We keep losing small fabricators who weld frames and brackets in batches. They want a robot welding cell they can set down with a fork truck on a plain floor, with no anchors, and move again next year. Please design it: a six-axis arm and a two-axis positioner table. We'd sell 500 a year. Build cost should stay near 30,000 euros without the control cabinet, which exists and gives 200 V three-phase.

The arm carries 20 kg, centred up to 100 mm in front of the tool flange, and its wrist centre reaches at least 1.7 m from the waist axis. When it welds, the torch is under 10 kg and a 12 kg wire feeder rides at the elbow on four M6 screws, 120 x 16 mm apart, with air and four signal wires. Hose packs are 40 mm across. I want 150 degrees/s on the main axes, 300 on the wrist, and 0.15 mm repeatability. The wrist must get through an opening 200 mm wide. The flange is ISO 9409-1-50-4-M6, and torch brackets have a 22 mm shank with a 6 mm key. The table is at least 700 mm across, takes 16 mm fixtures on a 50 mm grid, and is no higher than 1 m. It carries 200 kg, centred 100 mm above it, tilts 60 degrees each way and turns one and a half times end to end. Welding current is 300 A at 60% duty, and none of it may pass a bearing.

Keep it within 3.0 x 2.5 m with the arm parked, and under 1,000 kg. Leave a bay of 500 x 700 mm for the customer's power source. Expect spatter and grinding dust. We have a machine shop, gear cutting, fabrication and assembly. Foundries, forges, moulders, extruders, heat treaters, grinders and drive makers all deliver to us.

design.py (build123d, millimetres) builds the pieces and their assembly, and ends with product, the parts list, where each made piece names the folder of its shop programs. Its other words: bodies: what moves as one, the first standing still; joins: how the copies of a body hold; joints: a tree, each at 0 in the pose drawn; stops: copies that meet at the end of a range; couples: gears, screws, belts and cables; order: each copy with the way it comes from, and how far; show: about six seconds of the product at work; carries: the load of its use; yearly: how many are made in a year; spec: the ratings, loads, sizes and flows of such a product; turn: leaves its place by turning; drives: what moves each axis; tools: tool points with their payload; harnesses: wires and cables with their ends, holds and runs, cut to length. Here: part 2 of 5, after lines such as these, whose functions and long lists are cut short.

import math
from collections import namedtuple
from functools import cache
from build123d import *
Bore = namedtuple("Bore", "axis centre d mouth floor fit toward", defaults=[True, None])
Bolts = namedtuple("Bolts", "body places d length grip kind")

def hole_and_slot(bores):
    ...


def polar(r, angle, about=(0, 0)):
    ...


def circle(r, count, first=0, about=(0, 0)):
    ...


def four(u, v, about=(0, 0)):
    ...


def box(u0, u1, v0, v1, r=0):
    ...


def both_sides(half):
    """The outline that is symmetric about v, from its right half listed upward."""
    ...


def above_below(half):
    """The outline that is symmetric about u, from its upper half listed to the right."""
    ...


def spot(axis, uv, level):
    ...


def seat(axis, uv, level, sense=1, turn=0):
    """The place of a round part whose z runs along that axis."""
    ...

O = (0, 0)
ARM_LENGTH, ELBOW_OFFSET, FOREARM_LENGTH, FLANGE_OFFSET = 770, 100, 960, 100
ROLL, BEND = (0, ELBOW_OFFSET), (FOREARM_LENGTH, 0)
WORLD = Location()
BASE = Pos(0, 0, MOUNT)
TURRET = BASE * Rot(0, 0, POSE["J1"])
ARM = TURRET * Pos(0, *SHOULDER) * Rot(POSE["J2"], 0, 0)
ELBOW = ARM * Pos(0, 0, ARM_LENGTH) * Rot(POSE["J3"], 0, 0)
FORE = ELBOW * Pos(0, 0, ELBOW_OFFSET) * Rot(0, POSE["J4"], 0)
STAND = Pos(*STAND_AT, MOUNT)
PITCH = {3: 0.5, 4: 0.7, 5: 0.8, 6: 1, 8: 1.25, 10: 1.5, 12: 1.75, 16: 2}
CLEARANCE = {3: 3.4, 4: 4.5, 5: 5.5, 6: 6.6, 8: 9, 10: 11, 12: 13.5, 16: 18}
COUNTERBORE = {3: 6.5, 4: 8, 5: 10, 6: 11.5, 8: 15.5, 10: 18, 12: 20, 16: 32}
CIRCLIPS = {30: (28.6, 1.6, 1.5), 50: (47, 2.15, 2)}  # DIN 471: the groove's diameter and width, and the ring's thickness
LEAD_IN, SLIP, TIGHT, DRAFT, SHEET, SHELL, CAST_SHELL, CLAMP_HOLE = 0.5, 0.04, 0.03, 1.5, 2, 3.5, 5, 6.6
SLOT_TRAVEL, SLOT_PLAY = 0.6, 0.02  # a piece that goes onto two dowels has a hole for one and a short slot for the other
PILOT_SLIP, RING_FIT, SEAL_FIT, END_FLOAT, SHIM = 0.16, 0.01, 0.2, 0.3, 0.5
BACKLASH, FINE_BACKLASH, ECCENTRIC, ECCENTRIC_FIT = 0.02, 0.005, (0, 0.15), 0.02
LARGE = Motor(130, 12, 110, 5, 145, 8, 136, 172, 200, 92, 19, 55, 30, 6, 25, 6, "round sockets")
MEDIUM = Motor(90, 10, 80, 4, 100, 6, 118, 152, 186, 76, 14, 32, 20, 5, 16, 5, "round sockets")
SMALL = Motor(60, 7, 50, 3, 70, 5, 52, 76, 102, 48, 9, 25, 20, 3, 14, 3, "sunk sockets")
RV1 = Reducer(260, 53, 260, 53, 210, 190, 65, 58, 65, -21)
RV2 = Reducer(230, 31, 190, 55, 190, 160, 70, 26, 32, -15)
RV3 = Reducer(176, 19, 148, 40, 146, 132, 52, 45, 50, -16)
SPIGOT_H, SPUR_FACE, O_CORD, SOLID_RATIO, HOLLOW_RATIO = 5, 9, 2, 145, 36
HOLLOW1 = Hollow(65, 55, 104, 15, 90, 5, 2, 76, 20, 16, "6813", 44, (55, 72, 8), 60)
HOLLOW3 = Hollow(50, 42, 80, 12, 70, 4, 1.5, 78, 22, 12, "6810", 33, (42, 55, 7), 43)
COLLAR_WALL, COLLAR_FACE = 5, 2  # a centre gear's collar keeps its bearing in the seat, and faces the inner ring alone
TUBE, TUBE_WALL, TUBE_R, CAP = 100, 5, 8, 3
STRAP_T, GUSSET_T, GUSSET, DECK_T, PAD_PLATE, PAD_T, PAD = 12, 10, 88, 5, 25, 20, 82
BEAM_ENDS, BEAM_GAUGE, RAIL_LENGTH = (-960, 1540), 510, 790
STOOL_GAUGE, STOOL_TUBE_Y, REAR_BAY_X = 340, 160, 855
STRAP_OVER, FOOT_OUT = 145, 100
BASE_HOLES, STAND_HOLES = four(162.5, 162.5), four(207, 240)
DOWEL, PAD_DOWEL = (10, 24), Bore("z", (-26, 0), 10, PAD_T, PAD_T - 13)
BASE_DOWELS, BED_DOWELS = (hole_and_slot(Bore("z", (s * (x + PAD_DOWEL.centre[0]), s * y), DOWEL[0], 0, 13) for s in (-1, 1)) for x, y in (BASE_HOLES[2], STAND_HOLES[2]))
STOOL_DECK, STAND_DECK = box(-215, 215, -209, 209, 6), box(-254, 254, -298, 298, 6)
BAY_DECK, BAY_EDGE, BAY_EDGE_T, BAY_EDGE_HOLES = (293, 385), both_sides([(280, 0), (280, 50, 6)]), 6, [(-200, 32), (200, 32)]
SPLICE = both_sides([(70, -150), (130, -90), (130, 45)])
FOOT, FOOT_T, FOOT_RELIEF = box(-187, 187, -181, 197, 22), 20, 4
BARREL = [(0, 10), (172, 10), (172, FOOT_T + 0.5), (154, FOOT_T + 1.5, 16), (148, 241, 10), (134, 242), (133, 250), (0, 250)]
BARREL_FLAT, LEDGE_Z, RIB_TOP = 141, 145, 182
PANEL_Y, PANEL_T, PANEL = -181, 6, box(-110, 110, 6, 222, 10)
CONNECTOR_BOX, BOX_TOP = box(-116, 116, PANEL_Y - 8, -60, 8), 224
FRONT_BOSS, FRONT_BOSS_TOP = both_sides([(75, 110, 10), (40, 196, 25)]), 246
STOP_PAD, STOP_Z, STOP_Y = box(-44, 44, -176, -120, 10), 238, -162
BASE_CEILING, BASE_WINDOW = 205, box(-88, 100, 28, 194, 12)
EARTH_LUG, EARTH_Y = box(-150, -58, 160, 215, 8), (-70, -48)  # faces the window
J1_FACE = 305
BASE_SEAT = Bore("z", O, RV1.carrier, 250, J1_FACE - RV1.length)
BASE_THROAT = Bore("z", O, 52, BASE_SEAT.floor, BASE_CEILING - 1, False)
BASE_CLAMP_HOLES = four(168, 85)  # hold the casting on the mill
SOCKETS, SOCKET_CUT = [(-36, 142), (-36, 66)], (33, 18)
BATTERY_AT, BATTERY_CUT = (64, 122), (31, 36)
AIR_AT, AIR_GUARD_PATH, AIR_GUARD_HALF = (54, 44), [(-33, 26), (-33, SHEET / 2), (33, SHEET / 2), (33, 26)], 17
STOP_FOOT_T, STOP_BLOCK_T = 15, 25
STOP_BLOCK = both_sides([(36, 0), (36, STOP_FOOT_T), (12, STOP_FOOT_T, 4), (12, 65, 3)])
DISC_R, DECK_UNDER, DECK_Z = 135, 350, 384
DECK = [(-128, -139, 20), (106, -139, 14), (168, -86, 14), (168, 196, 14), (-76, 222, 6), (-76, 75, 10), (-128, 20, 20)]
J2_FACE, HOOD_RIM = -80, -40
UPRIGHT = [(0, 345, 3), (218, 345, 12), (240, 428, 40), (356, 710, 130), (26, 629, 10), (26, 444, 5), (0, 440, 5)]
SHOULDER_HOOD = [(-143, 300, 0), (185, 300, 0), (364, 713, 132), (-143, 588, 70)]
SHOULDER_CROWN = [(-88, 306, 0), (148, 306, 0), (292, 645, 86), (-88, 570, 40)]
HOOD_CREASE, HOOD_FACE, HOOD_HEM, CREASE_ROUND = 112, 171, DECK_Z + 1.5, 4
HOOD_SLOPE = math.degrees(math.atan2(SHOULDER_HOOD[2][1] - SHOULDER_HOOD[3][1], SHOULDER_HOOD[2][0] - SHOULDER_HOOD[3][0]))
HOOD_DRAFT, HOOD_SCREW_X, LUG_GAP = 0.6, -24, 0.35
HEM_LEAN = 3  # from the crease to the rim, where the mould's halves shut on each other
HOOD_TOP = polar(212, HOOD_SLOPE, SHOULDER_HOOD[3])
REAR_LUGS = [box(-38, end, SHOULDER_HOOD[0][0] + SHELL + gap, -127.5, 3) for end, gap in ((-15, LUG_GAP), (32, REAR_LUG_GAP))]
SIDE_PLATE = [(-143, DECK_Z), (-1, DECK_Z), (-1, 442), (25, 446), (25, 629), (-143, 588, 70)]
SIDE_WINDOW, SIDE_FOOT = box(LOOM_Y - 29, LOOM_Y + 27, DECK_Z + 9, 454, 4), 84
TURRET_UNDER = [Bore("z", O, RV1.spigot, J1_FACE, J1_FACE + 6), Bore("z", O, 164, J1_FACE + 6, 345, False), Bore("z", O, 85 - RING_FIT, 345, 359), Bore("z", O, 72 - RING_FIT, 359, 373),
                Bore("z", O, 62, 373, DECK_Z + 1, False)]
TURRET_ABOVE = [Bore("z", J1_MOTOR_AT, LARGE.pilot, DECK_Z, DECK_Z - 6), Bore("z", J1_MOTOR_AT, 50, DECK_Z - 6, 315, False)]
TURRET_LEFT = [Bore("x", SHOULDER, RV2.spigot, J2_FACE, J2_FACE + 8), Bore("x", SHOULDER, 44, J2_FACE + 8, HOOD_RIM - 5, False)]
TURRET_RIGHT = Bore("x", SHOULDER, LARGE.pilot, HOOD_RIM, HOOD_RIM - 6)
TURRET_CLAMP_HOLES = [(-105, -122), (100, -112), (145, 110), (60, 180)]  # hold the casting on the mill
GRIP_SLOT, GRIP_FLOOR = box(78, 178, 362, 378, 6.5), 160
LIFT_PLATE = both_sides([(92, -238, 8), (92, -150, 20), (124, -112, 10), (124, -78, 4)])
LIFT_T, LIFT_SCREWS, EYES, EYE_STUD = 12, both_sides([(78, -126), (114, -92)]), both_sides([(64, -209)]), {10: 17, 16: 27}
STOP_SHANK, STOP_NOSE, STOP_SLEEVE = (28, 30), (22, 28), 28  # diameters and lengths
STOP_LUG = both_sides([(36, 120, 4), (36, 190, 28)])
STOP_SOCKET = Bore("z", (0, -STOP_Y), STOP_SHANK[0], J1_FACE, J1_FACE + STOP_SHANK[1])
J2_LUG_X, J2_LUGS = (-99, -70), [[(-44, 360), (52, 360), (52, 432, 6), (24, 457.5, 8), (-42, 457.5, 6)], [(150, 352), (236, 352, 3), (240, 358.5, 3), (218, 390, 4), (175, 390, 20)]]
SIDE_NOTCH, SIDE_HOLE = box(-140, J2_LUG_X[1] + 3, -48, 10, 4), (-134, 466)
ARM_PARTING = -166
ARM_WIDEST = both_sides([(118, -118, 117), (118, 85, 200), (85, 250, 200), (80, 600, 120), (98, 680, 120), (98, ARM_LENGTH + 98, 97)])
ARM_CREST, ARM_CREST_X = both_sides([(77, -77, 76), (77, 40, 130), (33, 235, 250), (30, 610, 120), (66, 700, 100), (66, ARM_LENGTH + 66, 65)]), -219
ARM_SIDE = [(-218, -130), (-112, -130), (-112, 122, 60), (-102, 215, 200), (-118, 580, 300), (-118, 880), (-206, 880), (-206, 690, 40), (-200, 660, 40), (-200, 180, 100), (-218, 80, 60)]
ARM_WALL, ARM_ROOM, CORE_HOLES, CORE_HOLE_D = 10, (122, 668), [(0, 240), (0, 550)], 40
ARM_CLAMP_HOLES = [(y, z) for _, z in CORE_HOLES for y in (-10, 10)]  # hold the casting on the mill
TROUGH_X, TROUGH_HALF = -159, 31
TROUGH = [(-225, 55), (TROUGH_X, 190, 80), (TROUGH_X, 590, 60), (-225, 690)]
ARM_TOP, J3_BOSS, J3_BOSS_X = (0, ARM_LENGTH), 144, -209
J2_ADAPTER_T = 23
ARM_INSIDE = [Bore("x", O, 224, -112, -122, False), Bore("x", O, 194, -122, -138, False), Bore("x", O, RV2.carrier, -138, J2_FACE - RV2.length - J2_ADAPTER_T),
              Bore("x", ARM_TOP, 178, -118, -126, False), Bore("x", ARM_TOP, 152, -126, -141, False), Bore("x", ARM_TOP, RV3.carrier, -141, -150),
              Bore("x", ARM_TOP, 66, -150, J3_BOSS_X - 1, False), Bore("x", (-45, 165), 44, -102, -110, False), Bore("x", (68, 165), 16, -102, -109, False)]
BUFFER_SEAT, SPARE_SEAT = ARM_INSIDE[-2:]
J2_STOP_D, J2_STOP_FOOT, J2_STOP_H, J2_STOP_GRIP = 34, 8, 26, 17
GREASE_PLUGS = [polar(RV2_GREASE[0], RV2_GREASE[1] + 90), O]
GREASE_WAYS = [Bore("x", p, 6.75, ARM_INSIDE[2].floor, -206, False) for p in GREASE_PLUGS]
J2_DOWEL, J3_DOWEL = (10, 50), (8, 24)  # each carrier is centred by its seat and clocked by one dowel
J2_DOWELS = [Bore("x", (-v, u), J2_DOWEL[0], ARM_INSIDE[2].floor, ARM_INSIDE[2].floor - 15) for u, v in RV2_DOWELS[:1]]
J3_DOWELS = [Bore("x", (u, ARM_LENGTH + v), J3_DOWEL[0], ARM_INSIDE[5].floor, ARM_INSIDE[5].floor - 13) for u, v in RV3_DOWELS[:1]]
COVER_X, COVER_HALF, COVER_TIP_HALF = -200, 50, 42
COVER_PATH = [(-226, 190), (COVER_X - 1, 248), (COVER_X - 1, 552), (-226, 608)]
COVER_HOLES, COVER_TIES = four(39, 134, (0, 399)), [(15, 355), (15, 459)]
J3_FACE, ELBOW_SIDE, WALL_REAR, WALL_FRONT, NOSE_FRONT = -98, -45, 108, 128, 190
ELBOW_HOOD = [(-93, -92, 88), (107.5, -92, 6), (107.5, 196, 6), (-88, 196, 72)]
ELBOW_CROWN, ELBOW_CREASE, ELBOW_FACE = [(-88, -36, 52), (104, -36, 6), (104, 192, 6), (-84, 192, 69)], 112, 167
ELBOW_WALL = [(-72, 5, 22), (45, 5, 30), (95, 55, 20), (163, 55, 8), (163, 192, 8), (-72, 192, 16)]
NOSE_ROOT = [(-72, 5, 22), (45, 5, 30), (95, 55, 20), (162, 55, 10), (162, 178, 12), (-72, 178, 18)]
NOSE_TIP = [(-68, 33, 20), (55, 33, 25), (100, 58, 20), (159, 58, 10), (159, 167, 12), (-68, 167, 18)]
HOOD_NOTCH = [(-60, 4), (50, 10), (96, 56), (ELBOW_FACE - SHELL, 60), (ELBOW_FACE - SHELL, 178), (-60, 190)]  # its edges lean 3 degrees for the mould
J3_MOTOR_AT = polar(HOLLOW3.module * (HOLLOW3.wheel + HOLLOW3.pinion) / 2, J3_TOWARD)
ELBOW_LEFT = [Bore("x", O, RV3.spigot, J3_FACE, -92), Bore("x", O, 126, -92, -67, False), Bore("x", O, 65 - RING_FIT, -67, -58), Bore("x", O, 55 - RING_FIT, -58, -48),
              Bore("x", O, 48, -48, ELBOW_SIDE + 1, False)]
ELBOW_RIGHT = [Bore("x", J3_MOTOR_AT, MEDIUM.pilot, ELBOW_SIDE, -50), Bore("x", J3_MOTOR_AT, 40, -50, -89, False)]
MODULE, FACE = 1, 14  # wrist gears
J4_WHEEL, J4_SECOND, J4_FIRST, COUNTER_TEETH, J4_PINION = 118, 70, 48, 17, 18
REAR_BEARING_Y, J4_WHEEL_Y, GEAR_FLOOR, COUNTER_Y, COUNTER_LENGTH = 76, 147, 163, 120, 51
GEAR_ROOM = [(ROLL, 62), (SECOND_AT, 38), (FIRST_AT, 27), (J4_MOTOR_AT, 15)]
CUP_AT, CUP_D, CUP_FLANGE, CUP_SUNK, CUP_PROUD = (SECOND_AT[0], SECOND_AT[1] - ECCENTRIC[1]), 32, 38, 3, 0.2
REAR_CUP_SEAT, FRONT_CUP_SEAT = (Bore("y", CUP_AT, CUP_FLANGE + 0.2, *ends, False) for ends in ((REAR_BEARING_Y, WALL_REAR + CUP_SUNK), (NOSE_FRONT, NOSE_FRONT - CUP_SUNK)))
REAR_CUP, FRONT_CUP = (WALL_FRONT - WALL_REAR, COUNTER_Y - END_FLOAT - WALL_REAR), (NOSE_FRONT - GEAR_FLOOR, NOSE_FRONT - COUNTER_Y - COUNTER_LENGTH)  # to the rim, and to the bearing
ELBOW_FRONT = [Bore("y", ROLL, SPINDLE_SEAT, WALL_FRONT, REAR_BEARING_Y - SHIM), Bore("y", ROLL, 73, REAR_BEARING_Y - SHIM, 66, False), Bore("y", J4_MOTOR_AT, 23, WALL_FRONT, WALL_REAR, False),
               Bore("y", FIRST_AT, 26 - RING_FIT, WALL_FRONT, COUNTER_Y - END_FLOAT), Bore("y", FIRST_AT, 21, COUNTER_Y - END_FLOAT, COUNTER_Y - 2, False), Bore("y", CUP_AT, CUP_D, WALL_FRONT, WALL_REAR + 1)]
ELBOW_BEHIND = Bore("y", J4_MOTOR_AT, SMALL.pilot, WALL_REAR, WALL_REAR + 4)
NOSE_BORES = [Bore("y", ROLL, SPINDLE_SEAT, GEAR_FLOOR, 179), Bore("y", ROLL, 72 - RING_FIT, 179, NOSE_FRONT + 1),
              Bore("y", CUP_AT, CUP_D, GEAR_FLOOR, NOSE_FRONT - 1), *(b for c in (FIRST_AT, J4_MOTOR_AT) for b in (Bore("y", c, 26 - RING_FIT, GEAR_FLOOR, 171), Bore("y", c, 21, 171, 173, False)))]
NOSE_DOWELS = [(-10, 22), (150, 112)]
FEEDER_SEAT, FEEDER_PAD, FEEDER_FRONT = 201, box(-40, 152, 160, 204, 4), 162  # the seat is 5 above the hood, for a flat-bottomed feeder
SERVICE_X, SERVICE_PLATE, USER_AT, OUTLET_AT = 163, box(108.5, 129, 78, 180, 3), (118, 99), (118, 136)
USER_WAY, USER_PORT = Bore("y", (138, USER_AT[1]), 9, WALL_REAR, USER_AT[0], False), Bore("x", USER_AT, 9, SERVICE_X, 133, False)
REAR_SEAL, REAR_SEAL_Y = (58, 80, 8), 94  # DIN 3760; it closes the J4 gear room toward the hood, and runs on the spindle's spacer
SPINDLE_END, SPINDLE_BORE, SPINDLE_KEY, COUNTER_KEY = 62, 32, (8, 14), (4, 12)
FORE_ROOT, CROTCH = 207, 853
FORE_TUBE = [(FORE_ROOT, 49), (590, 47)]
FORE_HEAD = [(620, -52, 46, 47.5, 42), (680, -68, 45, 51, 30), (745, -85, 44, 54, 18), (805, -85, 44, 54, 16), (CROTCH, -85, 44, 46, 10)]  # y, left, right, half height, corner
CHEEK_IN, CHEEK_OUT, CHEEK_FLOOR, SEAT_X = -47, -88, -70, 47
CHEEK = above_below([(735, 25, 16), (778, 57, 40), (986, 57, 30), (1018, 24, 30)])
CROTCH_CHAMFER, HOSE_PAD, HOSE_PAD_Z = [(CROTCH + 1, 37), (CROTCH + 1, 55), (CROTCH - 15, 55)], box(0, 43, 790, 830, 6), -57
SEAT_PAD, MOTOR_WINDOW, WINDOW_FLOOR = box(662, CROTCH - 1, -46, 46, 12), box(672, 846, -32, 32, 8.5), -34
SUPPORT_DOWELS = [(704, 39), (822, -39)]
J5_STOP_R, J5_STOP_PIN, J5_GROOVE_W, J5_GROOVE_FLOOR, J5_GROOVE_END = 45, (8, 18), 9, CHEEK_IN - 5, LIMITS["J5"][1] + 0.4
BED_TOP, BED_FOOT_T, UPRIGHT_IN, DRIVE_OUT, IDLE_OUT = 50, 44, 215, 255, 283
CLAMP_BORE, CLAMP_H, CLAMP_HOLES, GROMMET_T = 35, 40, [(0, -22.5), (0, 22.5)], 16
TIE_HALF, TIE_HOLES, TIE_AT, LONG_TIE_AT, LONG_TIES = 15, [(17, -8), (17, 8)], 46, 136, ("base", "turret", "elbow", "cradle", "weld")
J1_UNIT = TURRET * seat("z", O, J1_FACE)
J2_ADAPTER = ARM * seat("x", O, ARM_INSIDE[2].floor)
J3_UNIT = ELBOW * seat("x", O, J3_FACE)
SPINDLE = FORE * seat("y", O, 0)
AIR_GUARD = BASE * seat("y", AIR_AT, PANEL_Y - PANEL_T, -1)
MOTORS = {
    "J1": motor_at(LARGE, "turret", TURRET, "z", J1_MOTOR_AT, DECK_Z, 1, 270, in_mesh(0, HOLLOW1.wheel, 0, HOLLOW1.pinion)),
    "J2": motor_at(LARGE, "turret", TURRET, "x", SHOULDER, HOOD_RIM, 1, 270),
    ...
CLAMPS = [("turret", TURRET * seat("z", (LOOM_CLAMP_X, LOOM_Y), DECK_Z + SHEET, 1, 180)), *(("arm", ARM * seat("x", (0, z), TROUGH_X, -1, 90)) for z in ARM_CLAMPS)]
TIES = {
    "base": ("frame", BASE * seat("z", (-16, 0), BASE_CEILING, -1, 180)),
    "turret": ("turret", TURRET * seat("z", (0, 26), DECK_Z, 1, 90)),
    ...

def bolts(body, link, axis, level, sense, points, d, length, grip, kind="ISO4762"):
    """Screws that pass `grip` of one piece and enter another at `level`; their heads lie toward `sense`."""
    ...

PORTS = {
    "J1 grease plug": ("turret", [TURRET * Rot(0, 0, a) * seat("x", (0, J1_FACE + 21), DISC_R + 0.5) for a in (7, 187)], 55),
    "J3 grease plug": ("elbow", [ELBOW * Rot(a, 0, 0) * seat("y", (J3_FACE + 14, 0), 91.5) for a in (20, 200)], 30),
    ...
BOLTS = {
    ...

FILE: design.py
    "Arm clamp screw": Bolts("arm", [c * Pos(*p) for _, c in CLAMPS[1:] for p in CLAMP_HOLES], 5, 40, CLAMP_H - 6, "ISO4762"),
    **{f"{name.title()} bracket screw": bolts(body, place, "z", 0, 1, TIE_HOLES, 5, 10, SHEET) for name, (body, place) in TIES.items()},
}
# The screws that bear on phenolic get half the usual torque: 19 N m on the turn carrier, 7 N m on the insulator
WASHERS = {f"{name} screw": f"{name} washer" for name in ("Base", "Stand", "J2 carrier", "J3 carrier", "Turn carrier", "Insulator")}
# Tapped holes for bought parts that carry their own stud
AIR_INLET = bolts("frame", AIR_GUARD, "z", 0, 1, [O], 12, SHEET + PANEL_T, SHEET)
SERVICE_PORTS = bolts("elbow", ELBOW, "x", SERVICE_X, 1, [USER_AT, OUTLET_AT], 12, 9, SHEET)
AIR_NIPPLE = bolts("elbow", ELBOW, "y", WALL_REAR, -1, [(151, OUTLET_AT[1])], 6, 4, 0)
LIFTING_EYES = bolts("turret", TURRET, "z", DECK_UNDER, 1, EYES, 10, EYE_STUD[10], 0)
BASE_EYE = bolts("frame", BASE, "z", BOX_TOP, 1, [(66, -160)], 10, EYE_STUD[10], 0)
BED_EYES = bolts("frame", STAND, "z", BED_FOOT_T, 1, [(-192, 198), (192, -198)], 16, EYE_STUD[16], 0)
# Tapped holes that are left open: for the mastering fixture, limit dogs, the wire feeder and the clamp of its hose pack
FOOT_SPARES = bolts("frame", BASE, "x", FOOT[0][0], -1, [(y, 10) for y in (-157, -135, 135, 157)], 5, 8, 0)
BARREL_SPARES = bolts("frame", BASE, "z", 242, 1, [polar(139, a) for a in (130, 160, 200)], 5, 8, 0)
TURRET_SPARE = bolts("turret", TURRET, "x", J2_FACE, -1, [(37, 475)], 5, 8, 0)
FEEDER_HOLES = bolts("elbow", ELBOW, "z", FEEDER_SEAT, 1, four(60, 8, (60, 145)), 6, 10, 0)
HOSE_HOLE = bolts("forearm", FORE, "z", HOSE_PAD_Z, -1, [(22, 810)], 8, 10, 0)


def hole_depths(b):
    """The depths of thread and of tap drill for a set of screws."""
    thread = b.length - b.grip + 2 * PITCH[b.d]
    return thread, thread + 2 * PITCH[b.d]


def places(b, piece):
    """A set of screws, by name or as such, in the coordinates of the piece that stands at that place."""
    b = BOLTS[b] if isinstance(b, str) else b
    return b, [piece.inverse() * p for p in b.places]


# ---------------------------------------------------------------- features
UP, DOWN = (Align.CENTER, Align.CENTER, Align.MIN), (Align.CENTER, Align.CENTER, Align.MAX)
CUT = Mode.SUBTRACT


def corners_of(corners):
    """Each corner with the directions to its neighbours and its radius."""
    points = [Vector(c[0], c[1]) for c in corners]
    for k, c in enumerate(corners):
        yield points[k], (points[k - 1] - points[k]).normalized(), (points[(k + 1) % len(points)] - points[k]).normalized(), c[2] if len(c) > 2 else 0


def outline(corners):
    """The sketch of a polygon with rounded corners."""
    arcs = []
    for p, a, b, r in corners_of(corners):
        half = math.radians(a.get_angle(b)) / 2
        arcs.append([p + a * (r / math.tan(half)), p + (a + b).normalized() * (r / math.sin(half) - r), p + b * (r / math.tan(half))] if r else [p])
    edges = []
    for arc, following in zip(arcs, arcs[1:] + arcs[:1]):
        edges += [Edge.make_three_point_arc(*arc)] if len(arc) == 3 else []
        edges.append(Edge.make_line(arc[-1], following[0]))
    return Face(Wire(edges))


def inset(corners, by):
    """An anticlockwise outline moved inward."""
    moved = []
    for p, a, b, r in corners_of(corners):
        convex = 1 if b.cross(a).Z > 0 else -1
        q = p + (a + b).normalized() * (convex * by / math.sin(math.radians(a.get_angle(b)) / 2))
        moved.append((q.X, q.Y, max(r - convex * by, 1.5) if r else 0))
    return moved


def laid(axis, level, sketch):
    """An outline or sketch, laid across that axis."""
    flat = {"x": Plane.YZ, "y": Plane.XZ, "z": Plane.XY}[axis]
    return Plane(spot(axis, O, level), x_dir=flat.x_dir, z_dir=flat.z_dir) * (outline(sketch) if isinstance(sketch, list) else sketch)


def prism(axis, sketch, a, b, mode=Mode.ADD):
    extrude(laid(axis, a, sketch), amount=abs(b - a), dir=spot(axis, O, math.copysign(1, b - a)), mode=mode)


def blend(axis, sections, mode=Mode.ADD):
    loft([laid(axis, level, sketch) for level, sketch in sections], ruled=True, mode=mode)


def drafted(axis, corners, a, b, mode=Mode.ADD, angle=DRAFT):
    blend(axis, [(a, corners), (b, inset(corners, abs(b - a) * math.tan(math.radians(angle))))], mode)


def turned(profile, at=WORLD, mode=Mode.ADD):
    """A profile of (radius, z) revolved about the z of a place."""
    revolve(at * (Plane.XZ * outline(profile)), axis=Axis(at), mode=mode)


def rod(axis, centre, d, a, b, mode=Mode.ADD, end_d=None):
    turned([(0, a), (d / 2, a), ((end_d or d) / 2, b), (0, b)], seat(axis, centre, 0), mode)


def dowel_slot(b):
    """A slot with a lead-in, which points at the other dowel."""
    mouth, depth = spot(b.axis, b.centre, b.mouth), b.floor - b.mouth
    face, sections = Plane(mouth, x_dir=spot(b.axis, b.toward, b.mouth) - mouth, z_dir=spot(b.axis, O, depth)), []
    for level, wider in ((0, 2 * LEAD_IN), (LEAD_IN, 0)):
        with BuildSketch(face.offset(level)) as section:
            SlotCenterToCenter(SLOT_TRAVEL, b.d + SLOT_PLAY + wider)
        sections.append(section.sketch)
    loft(sections, mode=CUT)
    extrude(sections[1], amount=abs(depth) - LEAD_IN, dir=face.z_dir, mode=CUT)


def bore(*bores):
    """Bores; those that fit something have a lead-in."""
    for b in bores:
        if b.toward:
            dowel_slot(b)
            continue
        r, depth = b.d / 2, abs(b.floor - b.mouth)
        mouth = [(r + LEAD_IN, 0), (r, LEAD_IN)] if b.fit else [(r, 0)]
        turned([O, *mouth, (r, depth), (0, depth)], seat(b.axis, b.centre, b.mouth, math.copysign(1, b.floor - b.mouth)), CUT)


def drill_point(b):
    turned([O, (b.d / 2, 0), (0, 0.3 * b.d)], seat(b.axis, b.centre, b.floor, math.copysign(1, b.floor - b.mouth)), CUT)


def tapped(piece, *sets, through=0):
    """Tapped holes for sets of screws: blind, or through a wall of that thickness."""
    for b, at in (places(s, piece) for s in sets):
        thread, drill = hole_depths(b)
        with Locations(at):
            Cylinder(b.d / 2, through or thread, align=DOWN, mode=CUT)
            if not through:
                Cylinder((b.d - PITCH[b.d]) / 2, drill, align=DOWN, mode=CUT)


def drilled(piece, *sets, sunk=0):
    """Clearance holes for sets of screws, with counterbores that rise so far above their seats."""
    for b, at in (places(s, piece) for s in sets):
        with Locations([p * Pos(0, 0, b.grip + 0.5) for p in at]):
            Cylinder(CLEARANCE[b.d] / 2, b.grip + 1, align=DOWN, mode=CUT)
        if sunk:
            with Locations([p * Pos(0, 0, b.grip) for p in at]):
                Cylinder(COUNTERBORE[b.d] / 2, sunk, align=UP, mode=CUT)


def grease_ways(piece, plugs):
    b, at = places(plugs, piece)
    r, thread, length = (b.d - PITCH[b.d]) / 2, hole_depths(b)[0], PORTS[plugs][2]
    for mouth in at:
        turned([O, (b.d / 2, 0), (b.d / 2, -thread), (r, -thread), (r, -length), (0, -length - 0.6 * r)], mouth, CUT)


def dowel_holes(axis, points, d, mouth, floor):
    return [Bore(axis, p, d, mouth, floor) for p in points]


def ring(inner, outer, a, b, c=LEAD_IN):
    """The profile of a ring with broken edges."""
    i, o = inner / 2, outer / 2
    return [(i, a + c), (i + c, a), (o - c, a), (o, a + c), (o, b - c), (o - c, b), (i + c, b), (i, b - c)]


def land(d, a, b):
    """The stretch of a profile onto which a bearing of that bore is pressed."""
    return [((d + RING_FIT) / 2, z) for z in (a, b)]


def circlip_groove(shaft, z):
    """A groove's diameter and its two ends."""
    return CIRCLIPS[shaft][0], z, z + CIRCLIPS[shaft][1]


def groove(d, a, b):
    turned(box(d / 2, d / 2 + 2.5, a, b), mode=CUT)


def screw_way(d, top, grip):
    """The inside of a turned profile that takes a sunk screw on its axis."""
    return [(COUNTERBORE[d] / 2, top), (COUNTERBORE[d] / 2, grip), (CLEARANCE[d] / 2, grip), (CLEARANCE[d] / 2, 0)]


def band(path, t=SHEET):
    """The section of a bent strip along its middle line; the inside radius is one thickness."""
    points = [Vector(*p) for p in path]
    ways = [(b - a).normalized() for a, b in zip(points, points[1:])]
    sides = [], []
    for p, a, b in zip(points, ways[:1] + ways, ways + ways[-1:]):
        across = Vector(0, 0, 1).cross(a + b) * (t / 2 / (1 + a.dot(b)))
        for side, sign in zip(sides, (-1, 1)):
            q, turn = p + across * sign, a.cross(b).Z * sign
            side.append((q.X, q.Y, 0 if abs(turn) < 1e-9 else t if turn > 0 else 2 * t))
    return sides[0] + sides[1][::-1]


def tip_d(teeth, module=MODULE):
    return module * (teeth + 2)


def gear_core(profile, module=MODULE):
    """A gear's turned blank, up to just under the roots of its teeth."""
    rim = max(r for r, _ in profile) - 2.5 * module
    turned(list(dict.fromkeys((min(r, rim), z) for r, z in profile)))


def add_teeth(teeth, module, a, b, backlash=BACKLASH):
    """A rim with involute teeth of 20 degrees; one stands on +x."""
    pitch = module * teeth / 2
    base, root, tip = pitch * math.cos(math.radians(20)), pitch - 1.25 * module, pitch + module
    involute = lambda r: math.degrees(math.tan(t := math.acos(min(base / r, 1))) - t)
    half = lambda r: 90 / teeth - math.degrees(backlash * module / 2 / pitch) + involute(pitch) - involute(r)
    start, edges = max(base, root + 0.2 * module), []
    radii = (root, start, (start + pitch) / 2, pitch, (pitch + tip) / 2, tip) if teeth < 50 else (root, start, pitch, tip)
    flank = lambda k, s: [polar(r, 360 * k / teeth + s * half(r)) for r in radii]
    arcs = lambda points: [Edge.make_three_point_arc(*points[i:i + 3]) for i in range(0, len(points) - 1, 2)]
    for k in range(teeth):
        up, down = flank(k, -1), flank(k, 1)[::-1]
        edges += [Edge.make_line(*up[:2]), *arcs(up[1:]), Edge.make_line(up[-1], down[0]), *arcs(down[:-1]), Edge.make_line(*down[-2:]), Edge.make_line(down[-1], flank(k + 1, -1)[0])]
    prism("z", Face(Wire(edges), [Wire.make_circle(root - module)]), a, b)


def keyway_depth(shaft, key):
    return shaft / 2 + key / 2 + 0.2


def hub_keyway(shaft, key, a, b):
    prism("z", box(0, keyway_depth(shaft, key), -key / 2, key / 2), a, b, CUT)


def key_sketch(key, length):
    with BuildSketch() as sketch:
        SlotOverall(length, key, rotation=90)
    return sketch.sketch


def shaft_keyway(shaft, key, length, at):
    prism("x", Pos(0, at) * key_sketch(key, length), (shaft - key) / 2, shaft, CUT)


def octagon(flats, r=0):
    return [(*p, r) for p in circle(flats / 2 / math.cos(math.pi / 8), 8, 22.5)]


def plain_holes(axis, points, d, a, b):
    with Locations([seat(axis, p, min(a, b)) for p in points]):
        Cylinder(d / 2, abs(b - a), align=UP, mode=CUT)


def round_part(profile):
    with BuildPart() as part:
        turned(profile)
    return part.part


def plate(corners, t, holes=(), d=0):
    with BuildPart() as part:
        prism("z", corners, 0, t)
        if holes:
            plain_holes("z", holes, d, 0, t)
    return part.part


# ---------------------------------------------------------------- frame
BEAM_LENGTH = BEAM_ENDS[1] - BEAM_ENDS[0] - 2 * CAP
STOOL_TUBE, STAND_TUBE = STOOL_GAUGE + TUBE - 2 * CAP, BEAM_GAUGE + TUBE - 2 * CAP


def square_tube(length):
    with BuildPart() as part:
        with BuildSketch(Plane.YZ):
            RectangleRounded(TUBE, TUBE, TUBE_R)
            RectangleRounded(TUBE - 2 * TUBE_WALL, TUBE - 2 * TUBE_WALL, TUBE_R - TUBE_WALL, mode=CUT)
        extrude(amount=length / 2, both=True)
    return part.part


def make_beam():
    return square_tube(BEAM_LENGTH)


def make_rail():
    return square_tube(RAIL_LENGTH - CAP)


def make_stool_tube():
    return square_tube(STOOL_TUBE)


def make_stand_tube():
    return square_tube(STAND_TUBE)


def make_tube_cap():
    half = TUBE / 2 - 2
    return plate(box(-half, half, -half, half, TUBE_R - 2), CAP)


def foot_holes(gauge):
    return [(s * (gauge / 2 + FOOT_OUT), 0) for s in (-1, 1)]


def strap(gauge):
    half = gauge / 2 + STRAP_OVER
    return plate(box(-half, half, -TUBE / 2, TUBE / 2, 6), STRAP_T, foot_holes(gauge), 16)


def make_short_strap():
    return strap(STOOL_GAUGE)


def make_long_strap():
    return strap(BEAM_GAUGE)


def make_gusset():
    return plate([O, (GUSSET, 0), (GUSSET, 22), (12, GUSSET), (0, GUSSET)], GUSSET_T)


def make_splice_plate():
    return plate(SPLICE, GUSSET_T)


def make_stool_deck():
    return plate(STOOL_DECK, DECK_T, BASE_HOLES, CLAMP_HOLE)  # holes under the pads hold each deck on the mill


def make_stand_deck():
    return plate(STAND_DECK, DECK_T, STAND_HOLES, CLAMP_HOLE)


def make_bay_deck():
    return plate([(*p, 6) for p in four(*BAY_DECK)], DECK_T)


def make_bay_edge():
    return plate(BAY_EDGE, BAY_EDGE_T, BAY_EDGE_HOLES, 20)


def make_pad():
    return plate(four(PAD / 2, PAD / 2), PAD_T, [O], 16)


def make_dowel_pad():
    with BuildPart() as part:
        add(make_pad())
        bore(PAD_DOWEL)
    return part.part


# ---------------------------------------------------------------- base
@cache
def base_body():
    with BuildPart() as part:
        turned(BARREL)
        for s in (-1, 1):  # a flat on each side, with a ledge and a short rib
            prism("y", [(s * (BARREL_FLAT + 1.5), LEDGE_Z, 4), (s * 170, LEDGE_Z - 6), (s * 170, 260), (s * (BARREL_FLAT - 1.5), 260)], -90, 90, CUT)
        drafted("z", box(-150, 150, -7, 7, 4), LEDGE_Z - 10, RIB_TOP)
        blend("z", [(0, FOOT), (FOOT_T - 3, inset(FOOT, 0.5)), (FOOT_T, inset(FOOT, 3))])
        for shape, top in ((CONNECTOR_BOX, BOX_TOP), (FRONT_BOSS, FRONT_BOSS_TOP)):
            blend("z", [(0, shape), (top - 6, inset(shape, 4.2)), (top - 2, inset(shape, 5.4)), (top, inset(shape, 9))])
        drafted("z", STOP_PAD, BOX_TOP - 10, STOP_Z)
        prism("y", box(-200, 200, -1, 260), PANEL_Y, PANEL_Y - 20, CUT)
        prism("x", both_sides([(125, -1), (118, FOOT_RELIEF)]), -200, 200, CUT)
    return part.part


@cache
def base_room():
    with BuildPart() as part:
        turned([(0, -30), (141, -30), (136, BASE_CEILING, 10), (0, BASE_CEILING)])
        prism("y", BASE_WINDOW, PANEL_Y - 30, -60)
        prism("y", EARTH_LUG, *EARTH_Y, CUT)
    return part.part


def make_base():
    with BuildPart() as part:
        add(base_body())
        add(base_room(), mode=CUT)
        bore(BASE_SEAT, BASE_THROAT, *BASE_DOWELS)
        plain_holes("z", BASE_CLAMP_HOLES, CLAMP_HOLE, 0, FOOT_T)
        drilled(BASE, "Base screw", sunk=6)
        tapped(BASE, "J1 carrier screw", "Stop screw", BASE_EYE, "Panel screw", "Board screw", "Base bracket screw", "Base earth screw", FOOT_SPARES, BARREL_SPARES)
    return part.part


def make_connector_plate():
    with BuildPart() as part:
        prism("y", PANEL, PANEL_Y, PANEL_Y - PANEL_T)
        for half, at in (*((SOCKET_CUT, s) for s in SOCKETS), (BATTERY_CUT, BATTERY_AT)):
            prism("y", [(*p, 3) for p in four(*half, at)], PANEL_Y, PANEL_Y - PANEL_T, CUT)
        drilled(BASE, "Panel screw")
        tapped(BASE, "Socket screw", "Battery screw", "Air guard screw", AIR_INLET, through=PANEL_T)
    return part.part


def make_air_guard():
    with BuildPart() as part:
        prism("y", band(AIR_GUARD_PATH), -AIR_GUARD_HALF, AIR_GUARD_HALF)
        drilled(AIR_GUARD, "Air guard screw", AIR_INLET)
    return part.part


STOP_PLACE = BASE * Pos(0, STOP_Y, STOP_Z)


def make_stop_block():
    with BuildPart() as part:
        prism("y", STOP_BLOCK, -STOP_BLOCK_T / 2, STOP_BLOCK_T / 2)
        drilled(STOP_PLACE, "Stop screw")
    return part.part


# ---------------------------------------------------------------- the hollow joints J1 and J3
def guard_profile(rv, h):
    a, b, inner, collar = -rv.length, h.seal_at + h.seal[2] + 2.5, h.tube / 2 - 2.5, rv.bore / 2 + TIGHT
    return [(inner, a + 1), (inner + 1, a), (collar - 0.5, a), (collar, a + 0.5), (collar, a + 17), (h.tube / 2, a + 20), (h.tube / 2, b - 1.5), (h.tube / 2 - 0.5, b), (inner + 1, b), (inner, b - 1)]


def make_j1_guard_tube():
    return round_part(guard_profile(RV1, HOLLOW1))


def make_j3_guard_tube():
    return round_part(guard_profile(RV3, HOLLOW3))


def centre_gear_profile(h):
    r, back, top = h.sleeve / 2, h.gear_at + h.face, h.bearing_at - END_FLOAT
    collar = r + COLLAR_WALL
    return [*ring(h.sleeve, tip_d(h.wheel, h.module), h.gear_at, back, 0.2)[:6], (collar + 1, back), (collar, back + 1),
            (collar, top - COLLAR_WALL + COLLAR_FACE), (r + COLLAR_FACE, top), (r + 0.2, top), (r, top - 0.2)]


def centre_gear(h, unit, screws):
    with BuildPart() as part:
        gear_core(centre_gear_profile(h), h.module)
        drilled(unit, screws)
        add_teeth(h.wheel, h.module, h.gear_at, h.gear_at + h.face)
    return part.part


def make_j1_centre_gear():
    return centre_gear(HOLLOW1, J1_UNIT, "J1 gear screw")


def make_j3_centre_gear():
    return centre_gear(HOLLOW3, J3_UNIT, "J3 gear screw")


def pinion_span(m, h):
    return -m.reach - 10, -m.reach - 8 + h.face


def pinion_profile(m, h):
    (a, b), top, r = pinion_span(m, h), m.seat - m.reach, m.shaft / 2
    tip, hub, recess = tip_d(h.pinion, h.module) / 2, h.module * (h.pinion / 2 - 2), r + 3
    return [(recess, a), (tip, a), (tip, b), (hub, b), (hub, top - 0.5), (hub - 0.5, top), (r + 0.5, top), (r, top - 0.5), (r, -m.reach - 1), (recess, -m.reach - 1)]


def motor_pinion(m, h):
    with BuildPart() as part:
        gear_core(pinion_profile(m, h), h.module)
        hub_keyway(m.shaft, m.key, -m.reach - 10, 0)
        add_teeth(h.pinion, h.module, *pinion_span(m, h))
    return part.part


def make_j1_pinion():
    return motor_pinion(LARGE, HOLLOW1)


def make_j3_pinion():
    return motor_pinion(MEDIUM, HOLLOW3)


# ---------------------------------------------------------------- turret
@cache
def turret_body():
    with BuildPart() as part:
        rod("z", O, 2 * DISC_R - 3, J1_FACE, DECK_UNDER + 5, end_d=2 * DISC_R)
        blend("z", [(DECK_UNDER, inset(DECK, 4)), (DECK_UNDER + 5, inset(DECK, 0.8)), (DECK_Z, DECK)])
        blend("x", [(J2_FACE, inset(UPRIGHT, 4)), (J2_FACE + 5, inset(UPRIGHT, 0.5)), (HOOD_RIM, UPRIGHT)])
        drafted("z", STOP_LUG, DECK_UNDER + 5, J1_FACE)
        for lug in J2_LUGS:
            prism("x", lug, *J2_LUG_X)
        prism("y", [(-90, 355), (-90, 436), (-101, 433), (-126, 384), (-125, 355)], -12, 14)  # rib of the rear lug
        for lug in REAR_LUGS:
            prism("z", lug, DECK_Z - 5, 444)
        with Locations(Pos(HOOD_SCREW_X - 3, *HOOD_TOP) * Rot(HOOD_SLOPE, 0, 0) * Pos(0, 0, -SHELL - LUG_GAP)):
            Box(30, 22, 18, align=DOWN)  # lug for the hood
    return part.part


def make_turret():
    with BuildPart() as part:
        add(turret_body())
        bore(*TURRET_UNDER, *TURRET_ABOVE, *TURRET_LEFT, TURRET_RIGHT, STOP_SOCKET)
        plain_holes("z", TURRET_CLAMP_HOLES, CLAMP_HOLE, DECK_UNDER, DECK_Z)
        prism("x", GRIP_SLOT, GRIP_FLOOR, HOOD_FACE, CUT)
        drilled(TURRET, "J1 case screw", sunk=20)
        grease_ways(TURRET, "J1 grease plug")
        tapped(TURRET, "J1 motor screw", "J2 motor screw", "J2 case screw", "Lifting plate screw", "Side plate screw", "Turret clamp screw", "Turret bracket screw", "Hood top screw", TURRET_SPARE)
        tapped(TURRET, "Hood rear screw", "Hood lower screw", "Hood upper screw", through=12)
    return part.part


def between(a, b, share):
    """The section that lies that share of the way from one to another."""
    mix = lambda u, v: u + (v - u) * share
    return mix(a[0], b[0]), [tuple(map(mix, p, q)) for p, q in zip(a[1], b[1])]


def hood_form(rim, crown, levels, wall=0):
    """A hood's outside, or with `wall` its inside: a drafted skirt, a rounded crease, a broad chamfer and a flat face."""
    start, crease, face = levels
    lean = math.tan(math.radians(HOOD_DRAFT))
    past = 1 if wall else 0
    foot, knee = (start - past, inset(rim, wall - past * lean)), (crease - 0.4 * wall, inset(rim, wall + (crease - start) * lean))
    brow, flat = (face - 2 - 0.7 * wall, inset(crown, 0.8 * wall)), (face - wall, inset(crown, 3 + 0.5 * wall))
    before, after = (between(knee, end, (CREASE_ROUND - 0.4 * wall) / abs(end[0] - knee[0])) for end in (foot, brow))
    with BuildPart() as part:
        blend("x", [foot, before])
        loft([laid("x", *section) for section in (before, between(knee, between(before, after, 0.5), 0.5), after)])
        blend("x", [after, brow, flat])
    return part.part


def shoulder_form(wall=0):
    return hood_form(SHOULDER_HOOD, SHOULDER_CROWN, (HOOD_RIM, HOOD_CREASE, HOOD_FACE), wall)


SHOULDER_SCREWS = ("Hood top screw", "Hood rear screw", "Hood lower screw", "Hood upper screw")

HOOD_OPENING = [(-100, 250), (220, 250), (220, HOOD_HEM - 1.2), (HOOD_CREASE, HOOD_HEM), polar(210, 180 - HEM_LEAN, (HOOD_CREASE, HOOD_HEM))]


def make_shoulder_hood():
    with BuildPart() as part:
        add(shoulder_form())
        add(shoulder_form(SHELL), mode=CUT)
        prism("y", HOOD_OPENING, -200, 350, CUT)
        drilled(TURRET, *SHOULDER_SCREWS)
    return part.part


SIDE_PATH = [(HOOD_RIM - SIDE_FOOT, DECK_Z + SHEET / 2), (HOOD_RIM - SHEET / 2, DECK_Z + SHEET / 2), (HOOD_RIM - SHEET / 2, 640)]


def make_side_plate():
    with BuildPart() as part:
        prism("y", band(SIDE_PATH), -150, 30)
        prism("x", SIDE_PLATE, -150, 0, Mode.INTERSECT)
        prism("x", SIDE_WINDOW, HOOD_RIM - 5, HOOD_RIM + 5, CUT)
        prism("z", SIDE_NOTCH, DECK_Z, DECK_Z + SHEET, CUT)
        plain_holes("x", [SIDE_HOLE], 5, HOOD_RIM - 5, HOOD_RIM + 5)
        drilled(TURRET, "Side plate screw", "Turret clamp screw")
    return part.part


def make_lifting_plate():
    with BuildPart() as part:
        prism("z", LIFT_PLATE, DECK_UNDER - LIFT_T, DECK_UNDER)
        rod("z", O, 2 * DISC_R + 2, J1_FACE, DECK_Z, CUT)
        drilled(TURRET, "Lifting plate screw")
        tapped(TURRET, LIFTING_EYES, through=LIFT_T)
    return part.part


STOP_PIN_PROFILE = [(0, -STOP_SHANK[1]), *ring(0, STOP_SHANK[0] + TIGHT, -STOP_SHANK[1], 0)[2:6], (STOP_NOSE[0] / 2 + 1.5, 0), (STOP_NOSE[0] / 2, 1.5),
                    *ring(0, STOP_NOSE[0], 0, STOP_NOSE[1])[4:6], (0, STOP_NOSE[1])]


def make_stop_pin():
    return round_part(STOP_PIN_PROFILE)


# ---------------------------------------------------------------- lower arm
def arm_form(wall=0):
    """The lower arm: upright flanks, a broad chamfer up to its outer face, and a trough for the loom."""
    half = TROUGH_HALF + 1.4 * wall
    with BuildPart() as trough:
        prism("y", inset(TROUGH, -wall), -60, 60)
        prism("z", above_below([(TROUGH_X - 90, half + 2.4), (TROUGH_X + 30, half - 0.8)]), 0, ARM_LENGTH, Mode.INTERSECT)
    with BuildPart() as part:
        blend("x", [(-98, inset(ARM_WIDEST, wall + 1.6)), (ARM_PARTING + 0.4 * wall, inset(ARM_WIDEST, wall)), (ARM_PARTING - 6 + 0.5 * wall, inset(ARM_WIDEST, wall + 2.5)),
                    (ARM_CREST_X + 0.5 * wall, inset(ARM_CREST, wall))])
        prism("y", inset(ARM_SIDE, wall), -130, 130, Mode.INTERSECT)
        add(trough.part, mode=CUT)
        if not wall:
            rod("x", ARM_TOP, J3_BOSS, J3_BOSS_X + 6, J3_BOSS_X, end_d=J3_BOSS - 3)
    return part.part


@cache
def arm_room():
    with BuildPart() as part:
        add(arm_form(ARM_WALL))
        prism("x", both_sides([(45, ARM_ROOM[0], 30), (112, 62, 4), (112, ARM_ROOM[1], 40)]), -230, -90, Mode.INTERSECT)
        for b in (BUFFER_SEAT, SPARE_SEAT):
            rod("x", b.centre, b.d + 22, b.mouth, -132, CUT, end_d=26)
        for at in CORE_HOLES:
            rod("x", at, CORE_HOLE_D + 1, -135, -80, end_d=CORE_HOLE_D - 2)
    return part.part


def make_lower_arm():
    with BuildPart() as part:
        add(arm_form())
        add(arm_room(), mode=CUT)
        bore(*ARM_INSIDE, *GREASE_WAYS, *J2_DOWELS, *J3_DOWELS)
        plain_holes("x", ARM_CLAMP_HOLES, CLAMP_HOLE, TROUGH_X - 1, TROUGH_X + ARM_WALL + 1)
        drilled(ARM, "J2 carrier screw", "J3 carrier screw", sunk=15)
        tapped(ARM, "Loom cover screw", "Arm clamp screw", "J2 grease plug", "Spare stop plug", "J2 stop screw")
    return part.part


J2_STOP_PROFILE = [*ring(0, BUFFER_SEAT.d - PILOT_SLIP, 0, J2_STOP_FOOT)[2:6], (J2_STOP_D / 2, J2_STOP_FOOT), *ring(0, J2_STOP_D, 0, J2_STOP_H)[4:6], *screw_way(8, J2_STOP_H, J2_STOP_GRIP)]


def make_j2_stop():
    return round_part(J2_STOP_PROFILE)


# The step on its rim takes an O-ring
J2_ADAPTER_PROFILE = [(13, 0.5), (13.5, 0), (76.8, 0), (76.8, 0.8 * O_CORD), *ring(RV2.bore, RV2.carrier - PILOT_SLIP, 0.8 * O_CORD, J2_ADAPTER_T)[2:]]
J2_ADAPTER_DOWELS = dowel_holes("z", [b.centre for b in J2_DOWELS], J2_DOWEL[0], 0, J2_ADAPTER_T + 1)


def make_j2_adapter():
    with BuildPart() as part:
        turned(J2_ADAPTER_PROFILE)
        drilled(J2_ADAPTER, "J2 carrier screw")
        plain_holes("z", GREASE_PLUGS[:1], CLEARANCE[8], 0, J2_ADAPTER_T)
        bore(*J2_ADAPTER_DOWELS)
    return part.part


def make_loom_cover():
    with BuildPart() as part:
        prism("y", band(COVER_PATH), -COVER_HALF, COVER_HALF)
        drilled(ARM, "Loom cover screw")
        plain_holes("x", COVER_TIES, 7, COVER_X - 5, COVER_X + 5)
        for root, tip in ((COVER_PATH[1], COVER_PATH[0]), (COVER_PATH[2], COVER_PATH[3])):  # the flared ends narrow, and have two holes
            along = spot("y", tip, 0) - spot("y", root, 0)
            with BuildSketch(Plane(spot("y", tip, 0), x_dir=along, z_dir=along.cross(Vector(0, 1, 0)))):
                for s in (-1, 1):
                    add(outline([(-30, s * (COVER_HALF + 1)), (1, s * COVER_TIP_HALF), (1, s * (COVER_HALF + 1))][::s]))
                with Locations((-15, -34), (-15, 34)):
                    Circle(3)
            extrude(amount=SHEET, both=True, mode=CUT)
    return part.part


def tie_path(at):
    return [(26, 1), (1, 1), (1, at + 14)]


def tie_bracket(at):
    with BuildPart() as part:
        prism("y", band(tie_path(at)), -TIE_HALF, TIE_HALF)
        plain_holes("z", TIE_HOLES, CLEARANCE[5], 0, SHEET)
        for y in (-8, 8):
            prism("x", box(y - 2, y + 2, at - 6, at + 6, 1), -1, 3, CUT)
        prism("x", box(-6, 6, at - 15, at - 11, 1), -1, 3, CUT)
    return part.part


def make_tie_bracket():
    return tie_bracket(TIE_AT)


def make_long_tie_bracket():
    return tie_bracket(LONG_TIE_AT)


# ---------------------------------------------------------------- elbow
@cache
def elbow_body():
    with BuildPart() as part:
        turned([(0, J3_FACE), (90, J3_FACE, 2), (91.5, ELBOW_SIDE), (0, ELBOW_SIDE)], seat("x", O, 0))
        rod("x", J3_MOTOR_AT, 60, J3_FACE + 2, ELBOW_SIDE, end_d=64)
        drafted("x", [(*p, 12) for p in four(46, 46, J3_MOTOR_AT)], ELBOW_SIDE, -66)
        drafted("x", [(y + (8 if y > 0 else 0), z, r) for y, z, r in ELBOW_HOOD], ELBOW_SIDE, -55)
        drafted("x", [(0, -91, 4), (110, -91, 10), (126, 10, 6), (126, 165, 6), (60, 150, 30), (0, 60, 4)], ELBOW_SIDE, -76)
        prism("y", ELBOW_WALL, WALL_REAR, WALL_FRONT)
        rod("y", ROLL, 96, 70, WALL_REAR + 1, end_d=100)
        blend("x", [(x, box(14 - lean, 38 + lean, ELBOW_HOOD[0][1] + SHELL + LUG_GAP, lean - 70, 3)) for x, lean in ((ELBOW_SIDE - 1, 1), (-15, 0))])  # lugs for the hood
        prism("x", [(78, 74, 3), (WALL_REAR, 74), (WALL_REAR, 96), (78, 96, 3)], 146, ELBOW_FACE - SHELL)
    return part.part


ELBOW_DOWELS = dowel_holes("y", NOSE_DOWELS, 6, WALL_FRONT, WALL_FRONT - 21)
CASE_DOWELS = hole_and_slot(b._replace(floor=WALL_FRONT + 9) for b in ELBOW_DOWELS[::-1])


def make_elbow_housing():
    with BuildPart() as part:
        add(elbow_body())
        bore(*ELBOW_LEFT, *ELBOW_RIGHT, *ELBOW_FRONT, ELBOW_BEHIND, REAR_CUP_SEAT, USER_WAY, USER_PORT, *ELBOW_DOWELS)
        tapped(ELBOW, "Service plate screw", SERVICE_PORTS, AIR_NIPPLE)
        grease_ways(ELBOW, "J3 grease plug")
        tapped(ELBOW, "J3 case screw", "J3 motor screw", "J4 motor screw", "Gear case screw", "Rear cup screw", "Elbow hood screw", "Elbow face screw", "Elbow bracket screw", "Roll bracket screw")
    return part.part


def make_service_plate():
    with BuildPart() as part:
        prism("x", SERVICE_PLATE, SERVICE_X, SERVICE_X + SHEET)
        drilled(ELBOW, "Service plate screw", SERVICE_PORTS)
    return part.part


def elbow_form(wall=0):
    return hood_form(ELBOW_HOOD, ELBOW_CROWN, (ELBOW_SIDE, ELBOW_CREASE, ELBOW_FACE), wall)


def elbow_notch():
    """Where the hood's front is open for the J4 wall."""
    with BuildPart() as part:
        prism("y", HOOD_NOTCH, 95, 150)
    return part.part


def make_elbow_hood():
    with BuildPart() as part:
        add(elbow_form())
        add(elbow_form(SHELL), mode=CUT)
        add(elbow_notch(), mode=CUT)
        drilled(ELBOW, "Elbow hood screw", "Elbow face screw")
    return part.part


@cache
def gear_case_body():
    with BuildPart() as part:
        blend("y", [(WALL_FRONT, NOSE_ROOT), (NOSE_FRONT - 3, NOSE_TIP), (NOSE_FRONT, inset(NOSE_TIP, 3))])
        drafted("y", FEEDER_PAD, WALL_FRONT, FEEDER_FRONT)
    return part.part


def make_gear_case():
    with BuildPart() as part:
        add(gear_case_body())
        for centre, r in GEAR_ROOM:
            rod("y", centre, 2 * r, WALL_FRONT, GEAR_FLOOR, CUT)
        prism("z", box(-80, 170, WALL_FRONT, NOSE_FRONT), FEEDER_SEAT, FEEDER_SEAT + 10, CUT)
        bore(*NOSE_BORES, FRONT_CUP_SEAT, *CASE_DOWELS)
        tapped(ELBOW, "Front cup screw", FEEDER_HOLES)
        drilled(ELBOW, "Gear case screw", sunk=15)
        grease_ways(ELBOW, "J4 grease plug")
    return part.part


# The J4 gear train
SPINDLE_PROFILE = [(SPINDLE_BORE / 2, SPINDLE_END + 1.5), (SPINDLE_BORE / 2 + 1.5, SPINDLE_END), (24, SPINDLE_END), (25, SPINDLE_END + 1), (25, 179), (28.5, 179), (29, 180.5), (29, 191),
                   (48.5, 191), (49, 191.5), (49, FORE_ROOT), (33 - SLIP / 2, FORE_ROOT), (33 - SLIP / 2, FORE_ROOT + 3.5), (32.5, FORE_ROOT + 4), (SPINDLE_BORE / 2 + 3, FORE_ROOT + 4), (SPINDLE_BORE / 2, FORE_ROOT + 1)]
SPACER_Y, SPACER_NOSE = REAR_BEARING_Y + 16, (55, 5)  # the spacer goes on over sealant, and its tapered nose opens the rear seal's lip
SPACER_RING = ring(50.1, REAR_SEAL[0], SPACER_Y, J4_WHEEL_Y)
SPACER_PROFILE = [*SPACER_RING[:2], (SPACER_NOSE[0] / 2, SPACER_Y), (REAR_SEAL[0] / 2, SPACER_Y + SPACER_NOSE[1]), *SPACER_RING[4:]]
J4_WHEEL_PROFILE = [*ring(50, tip_d(J4_WHEEL), J4_WHEEL_Y, J4_WHEEL_Y + FACE, 0.2)[:6], (29, J4_WHEEL_Y + FACE), (29, GEAR_FLOOR), (25.5, GEAR_FLOOR), (25, GEAR_FLOOR - 0.5)]
COUNTER_SPAN, COUNTER_WHEEL_AT = (26.5, 41.5), 10
COUNTER_PROFILE = [O, (4.5, 0), (5, 0.5), (5, 8), (5.7, 8), (6 + TIGHT / 2, 8.6), (6 + TIGHT / 2, 24), (7, 24), (7, COUNTER_SPAN[0]), (tip_d(COUNTER_TEETH) / 2, COUNTER_SPAN[0]),
                   (tip_d(COUNTER_TEETH) / 2, COUNTER_SPAN[1]), (6.5, COUNTER_SPAN[1]), (6.5, 43), (5, 43), (5, COUNTER_LENGTH - 0.5), (4.5, COUNTER_LENGTH), (0, COUNTER_LENGTH)]
J4_PINION_SPAN = (-53, -38)
J4_PINION_TIP = WALL_REAR - COUNTER_Y - COUNTER_LENGTH  # its tip runs in a bearing of the gear case
J4_PINION_PROFILE = [(0, J4_PINION_TIP), (4.5, J4_PINION_TIP), (5, J4_PINION_TIP + 0.5), (5, -54.5), (6.5, -54.5), (6.5, -53), (tip_d(J4_PINION) / 2, -53), (tip_d(J4_PINION) / 2, -38),
                     (7.5, -38), (7.5, -5.5), (7, -5), (4.8, -5), (4.5, -5.3), (4.5, -28), (0, -28)]
J4_PINION_KEYWAY = (-25, -5)  # slotted inside the sleeve, whose wall keeps the key in
CUP_BORE, CUP_GROOVE = 26 - RING_FIT, (29, 4.5, 7.15)
CUP_PINS = [Bore("z", p, 3, -CUP_PROUD, 4, False) for p in circle(8, 2, 90)]  # for a pin spanner


def cup_profile(rim, floor):
    flange, r = CUP_FLANGE / 2, (CUP_D - ECCENTRIC_FIT) / 2
    return [(0, -CUP_PROUD), (flange, -CUP_PROUD), (flange, CUP_SUNK), (r, CUP_SUNK), (r, rim - 0.5), (r - 0.5, rim), (10.5, rim), (10.5, floor - 1.5), (0, floor - 1.5)]


def cup_seat(rim, floor):
    return Bore("z", ECCENTRIC, CUP_BORE, rim, floor)


def eccentric_cup(rim, floor):
    with BuildPart() as part:
        turned(cup_profile(rim, floor))
        groove(*CUP_GROOVE)
        bore(cup_seat(rim, floor), *CUP_PINS)
    return part.part


def make_rear_cup():
    return eccentric_cup(*REAR_CUP)


def make_front_cup():
    return eccentric_cup(*FRONT_CUP)


def make_spindle():
    with BuildPart() as part:
        turned(SPINDLE_PROFILE)
        shaft_keyway(50, *SPINDLE_KEY, J4_WHEEL_Y + 8)
        drilled(SPINDLE, "Spindle screw", sunk=7)
    return part.part


def make_spindle_spacer():
    return round_part(SPACER_PROFILE)


def make_j4_wheel():
    with BuildPart() as part:
        gear_core(J4_WHEEL_PROFILE)
        hub_keyway(50, SPINDLE_KEY[0], J4_WHEEL_Y, GEAR_FLOOR)
        add_teeth(J4_WHEEL, MODULE, J4_WHEEL_Y, J4_WHEEL_Y + FACE, FINE_BACKLASH)
    return part.part


def make_countershaft():
    with BuildPart() as part:
        gear_core(COUNTER_PROFILE)
        shaft_keyway(12, *COUNTER_KEY, COUNTER_WHEEL_AT + FACE / 2)
        add_teeth(COUNTER_TEETH, MODULE, *COUNTER_SPAN, FINE_BACKLASH)
    return part.part


def keyed_profile(teeth):
    return ring(12, tip_d(teeth), 0, FACE, 0.2)


def keyed_gear(teeth):
    with BuildPart() as part:
        gear_core(keyed_profile(teeth))
        hub_keyway(12, COUNTER_KEY[0], 0, FACE)
        add_teeth(teeth, MODULE, 0, FACE)
    return part.part


def make_j4_second_wheel():
    return keyed_gear(J4_SECOND)


def make_j4_first_wheel():
    return keyed_gear(J4_FIRST)


def make_j4_pinion():
    with BuildPart() as part:
        gear_core(J4_PINION_PROFILE)
        hub_keyway(SMALL.shaft, SMALL.key, *J4_PINION_KEYWAY)
        drilled(MOTORS["J4"][3], "J4 draw screw", sunk=18)
        add_teeth(J4_PINION, MODULE, *J4_PINION_SPAN)
    return part.part


# ---------------------------------------------------------------- forearm
def round_section(r):
    """A circle in ten arcs, which lofts evenly into a parted section."""
    ends = sorted([a + b for a in (180, 270, 360, 450) for b in (4, 86)] + [360, 540, 544])
    return Face(Wire([Edge.make_three_point_arc(*(polar(r, t) for t in (a, (a + b) / 2, b))) for a, b in zip(ends, ends[1:])]))


def parted_section(left, right, high, r):
    """A rectangle with round corners, its sides leaning in from the parting."""
    lean = high * math.tan(math.radians(DRAFT))
    return [(left + lean, -high, r), (right - lean, -high, r), (right, 0), (right - lean, high, r), (left + lean, high, r), (left, 0)]


@cache
def forearm_body():
    with BuildPart() as part:
        blend("y", [*((y, round_section(r)) for y, r in FORE_TUBE), *((y, parted_section(*sizes)) for y, *sizes in FORE_HEAD)])
        prism("x", CHEEK, CHEEK_OUT, CHEEK_IN)
        prism("x", SEAT_PAD, 10, SEAT_X)
        drafted("z", HOSE_PAD, -30, HOSE_PAD_Z)
        for s in (-1, 1):  # room for the tool at both ends of J5
            prism("x", [(y, s * z) for y, z in CROTCH_CHAMFER], CHEEK_IN, SEAT_X, CUT)
    return part.part


@cache
def forearm_room():
    with BuildPart() as part:
        turned([(0, FORE_ROOT - 50), (30, FORE_ROOT - 50), (30, 228), (40, 250), (38, 600), (37, 668), (26, 690), (0, 690)], seat("y", O, 0))
    return part.part


FORE_PILOT = Bore("y", O, 66, FORE_ROOT, FORE_ROOT + 5)
FORE_DOWELS = dowel_holes("x", SUPPORT_DOWELS, 4, SEAT_X, SEAT_X - 6)
PLATE_DOWELS = hole_and_slot(b._replace(floor=SEAT_X + 7.5) for b in FORE_DOWELS[::-1])


def j5_groove():
    with BuildSketch() as sketch:
        SlotArc(Edge.make_three_point_arc(*(polar(J5_STOP_R, 180 + s * J5_GROOVE_END, BEND) for s in (-1, 0, 1))), J5_GROOVE_W)
    return sketch.sketch
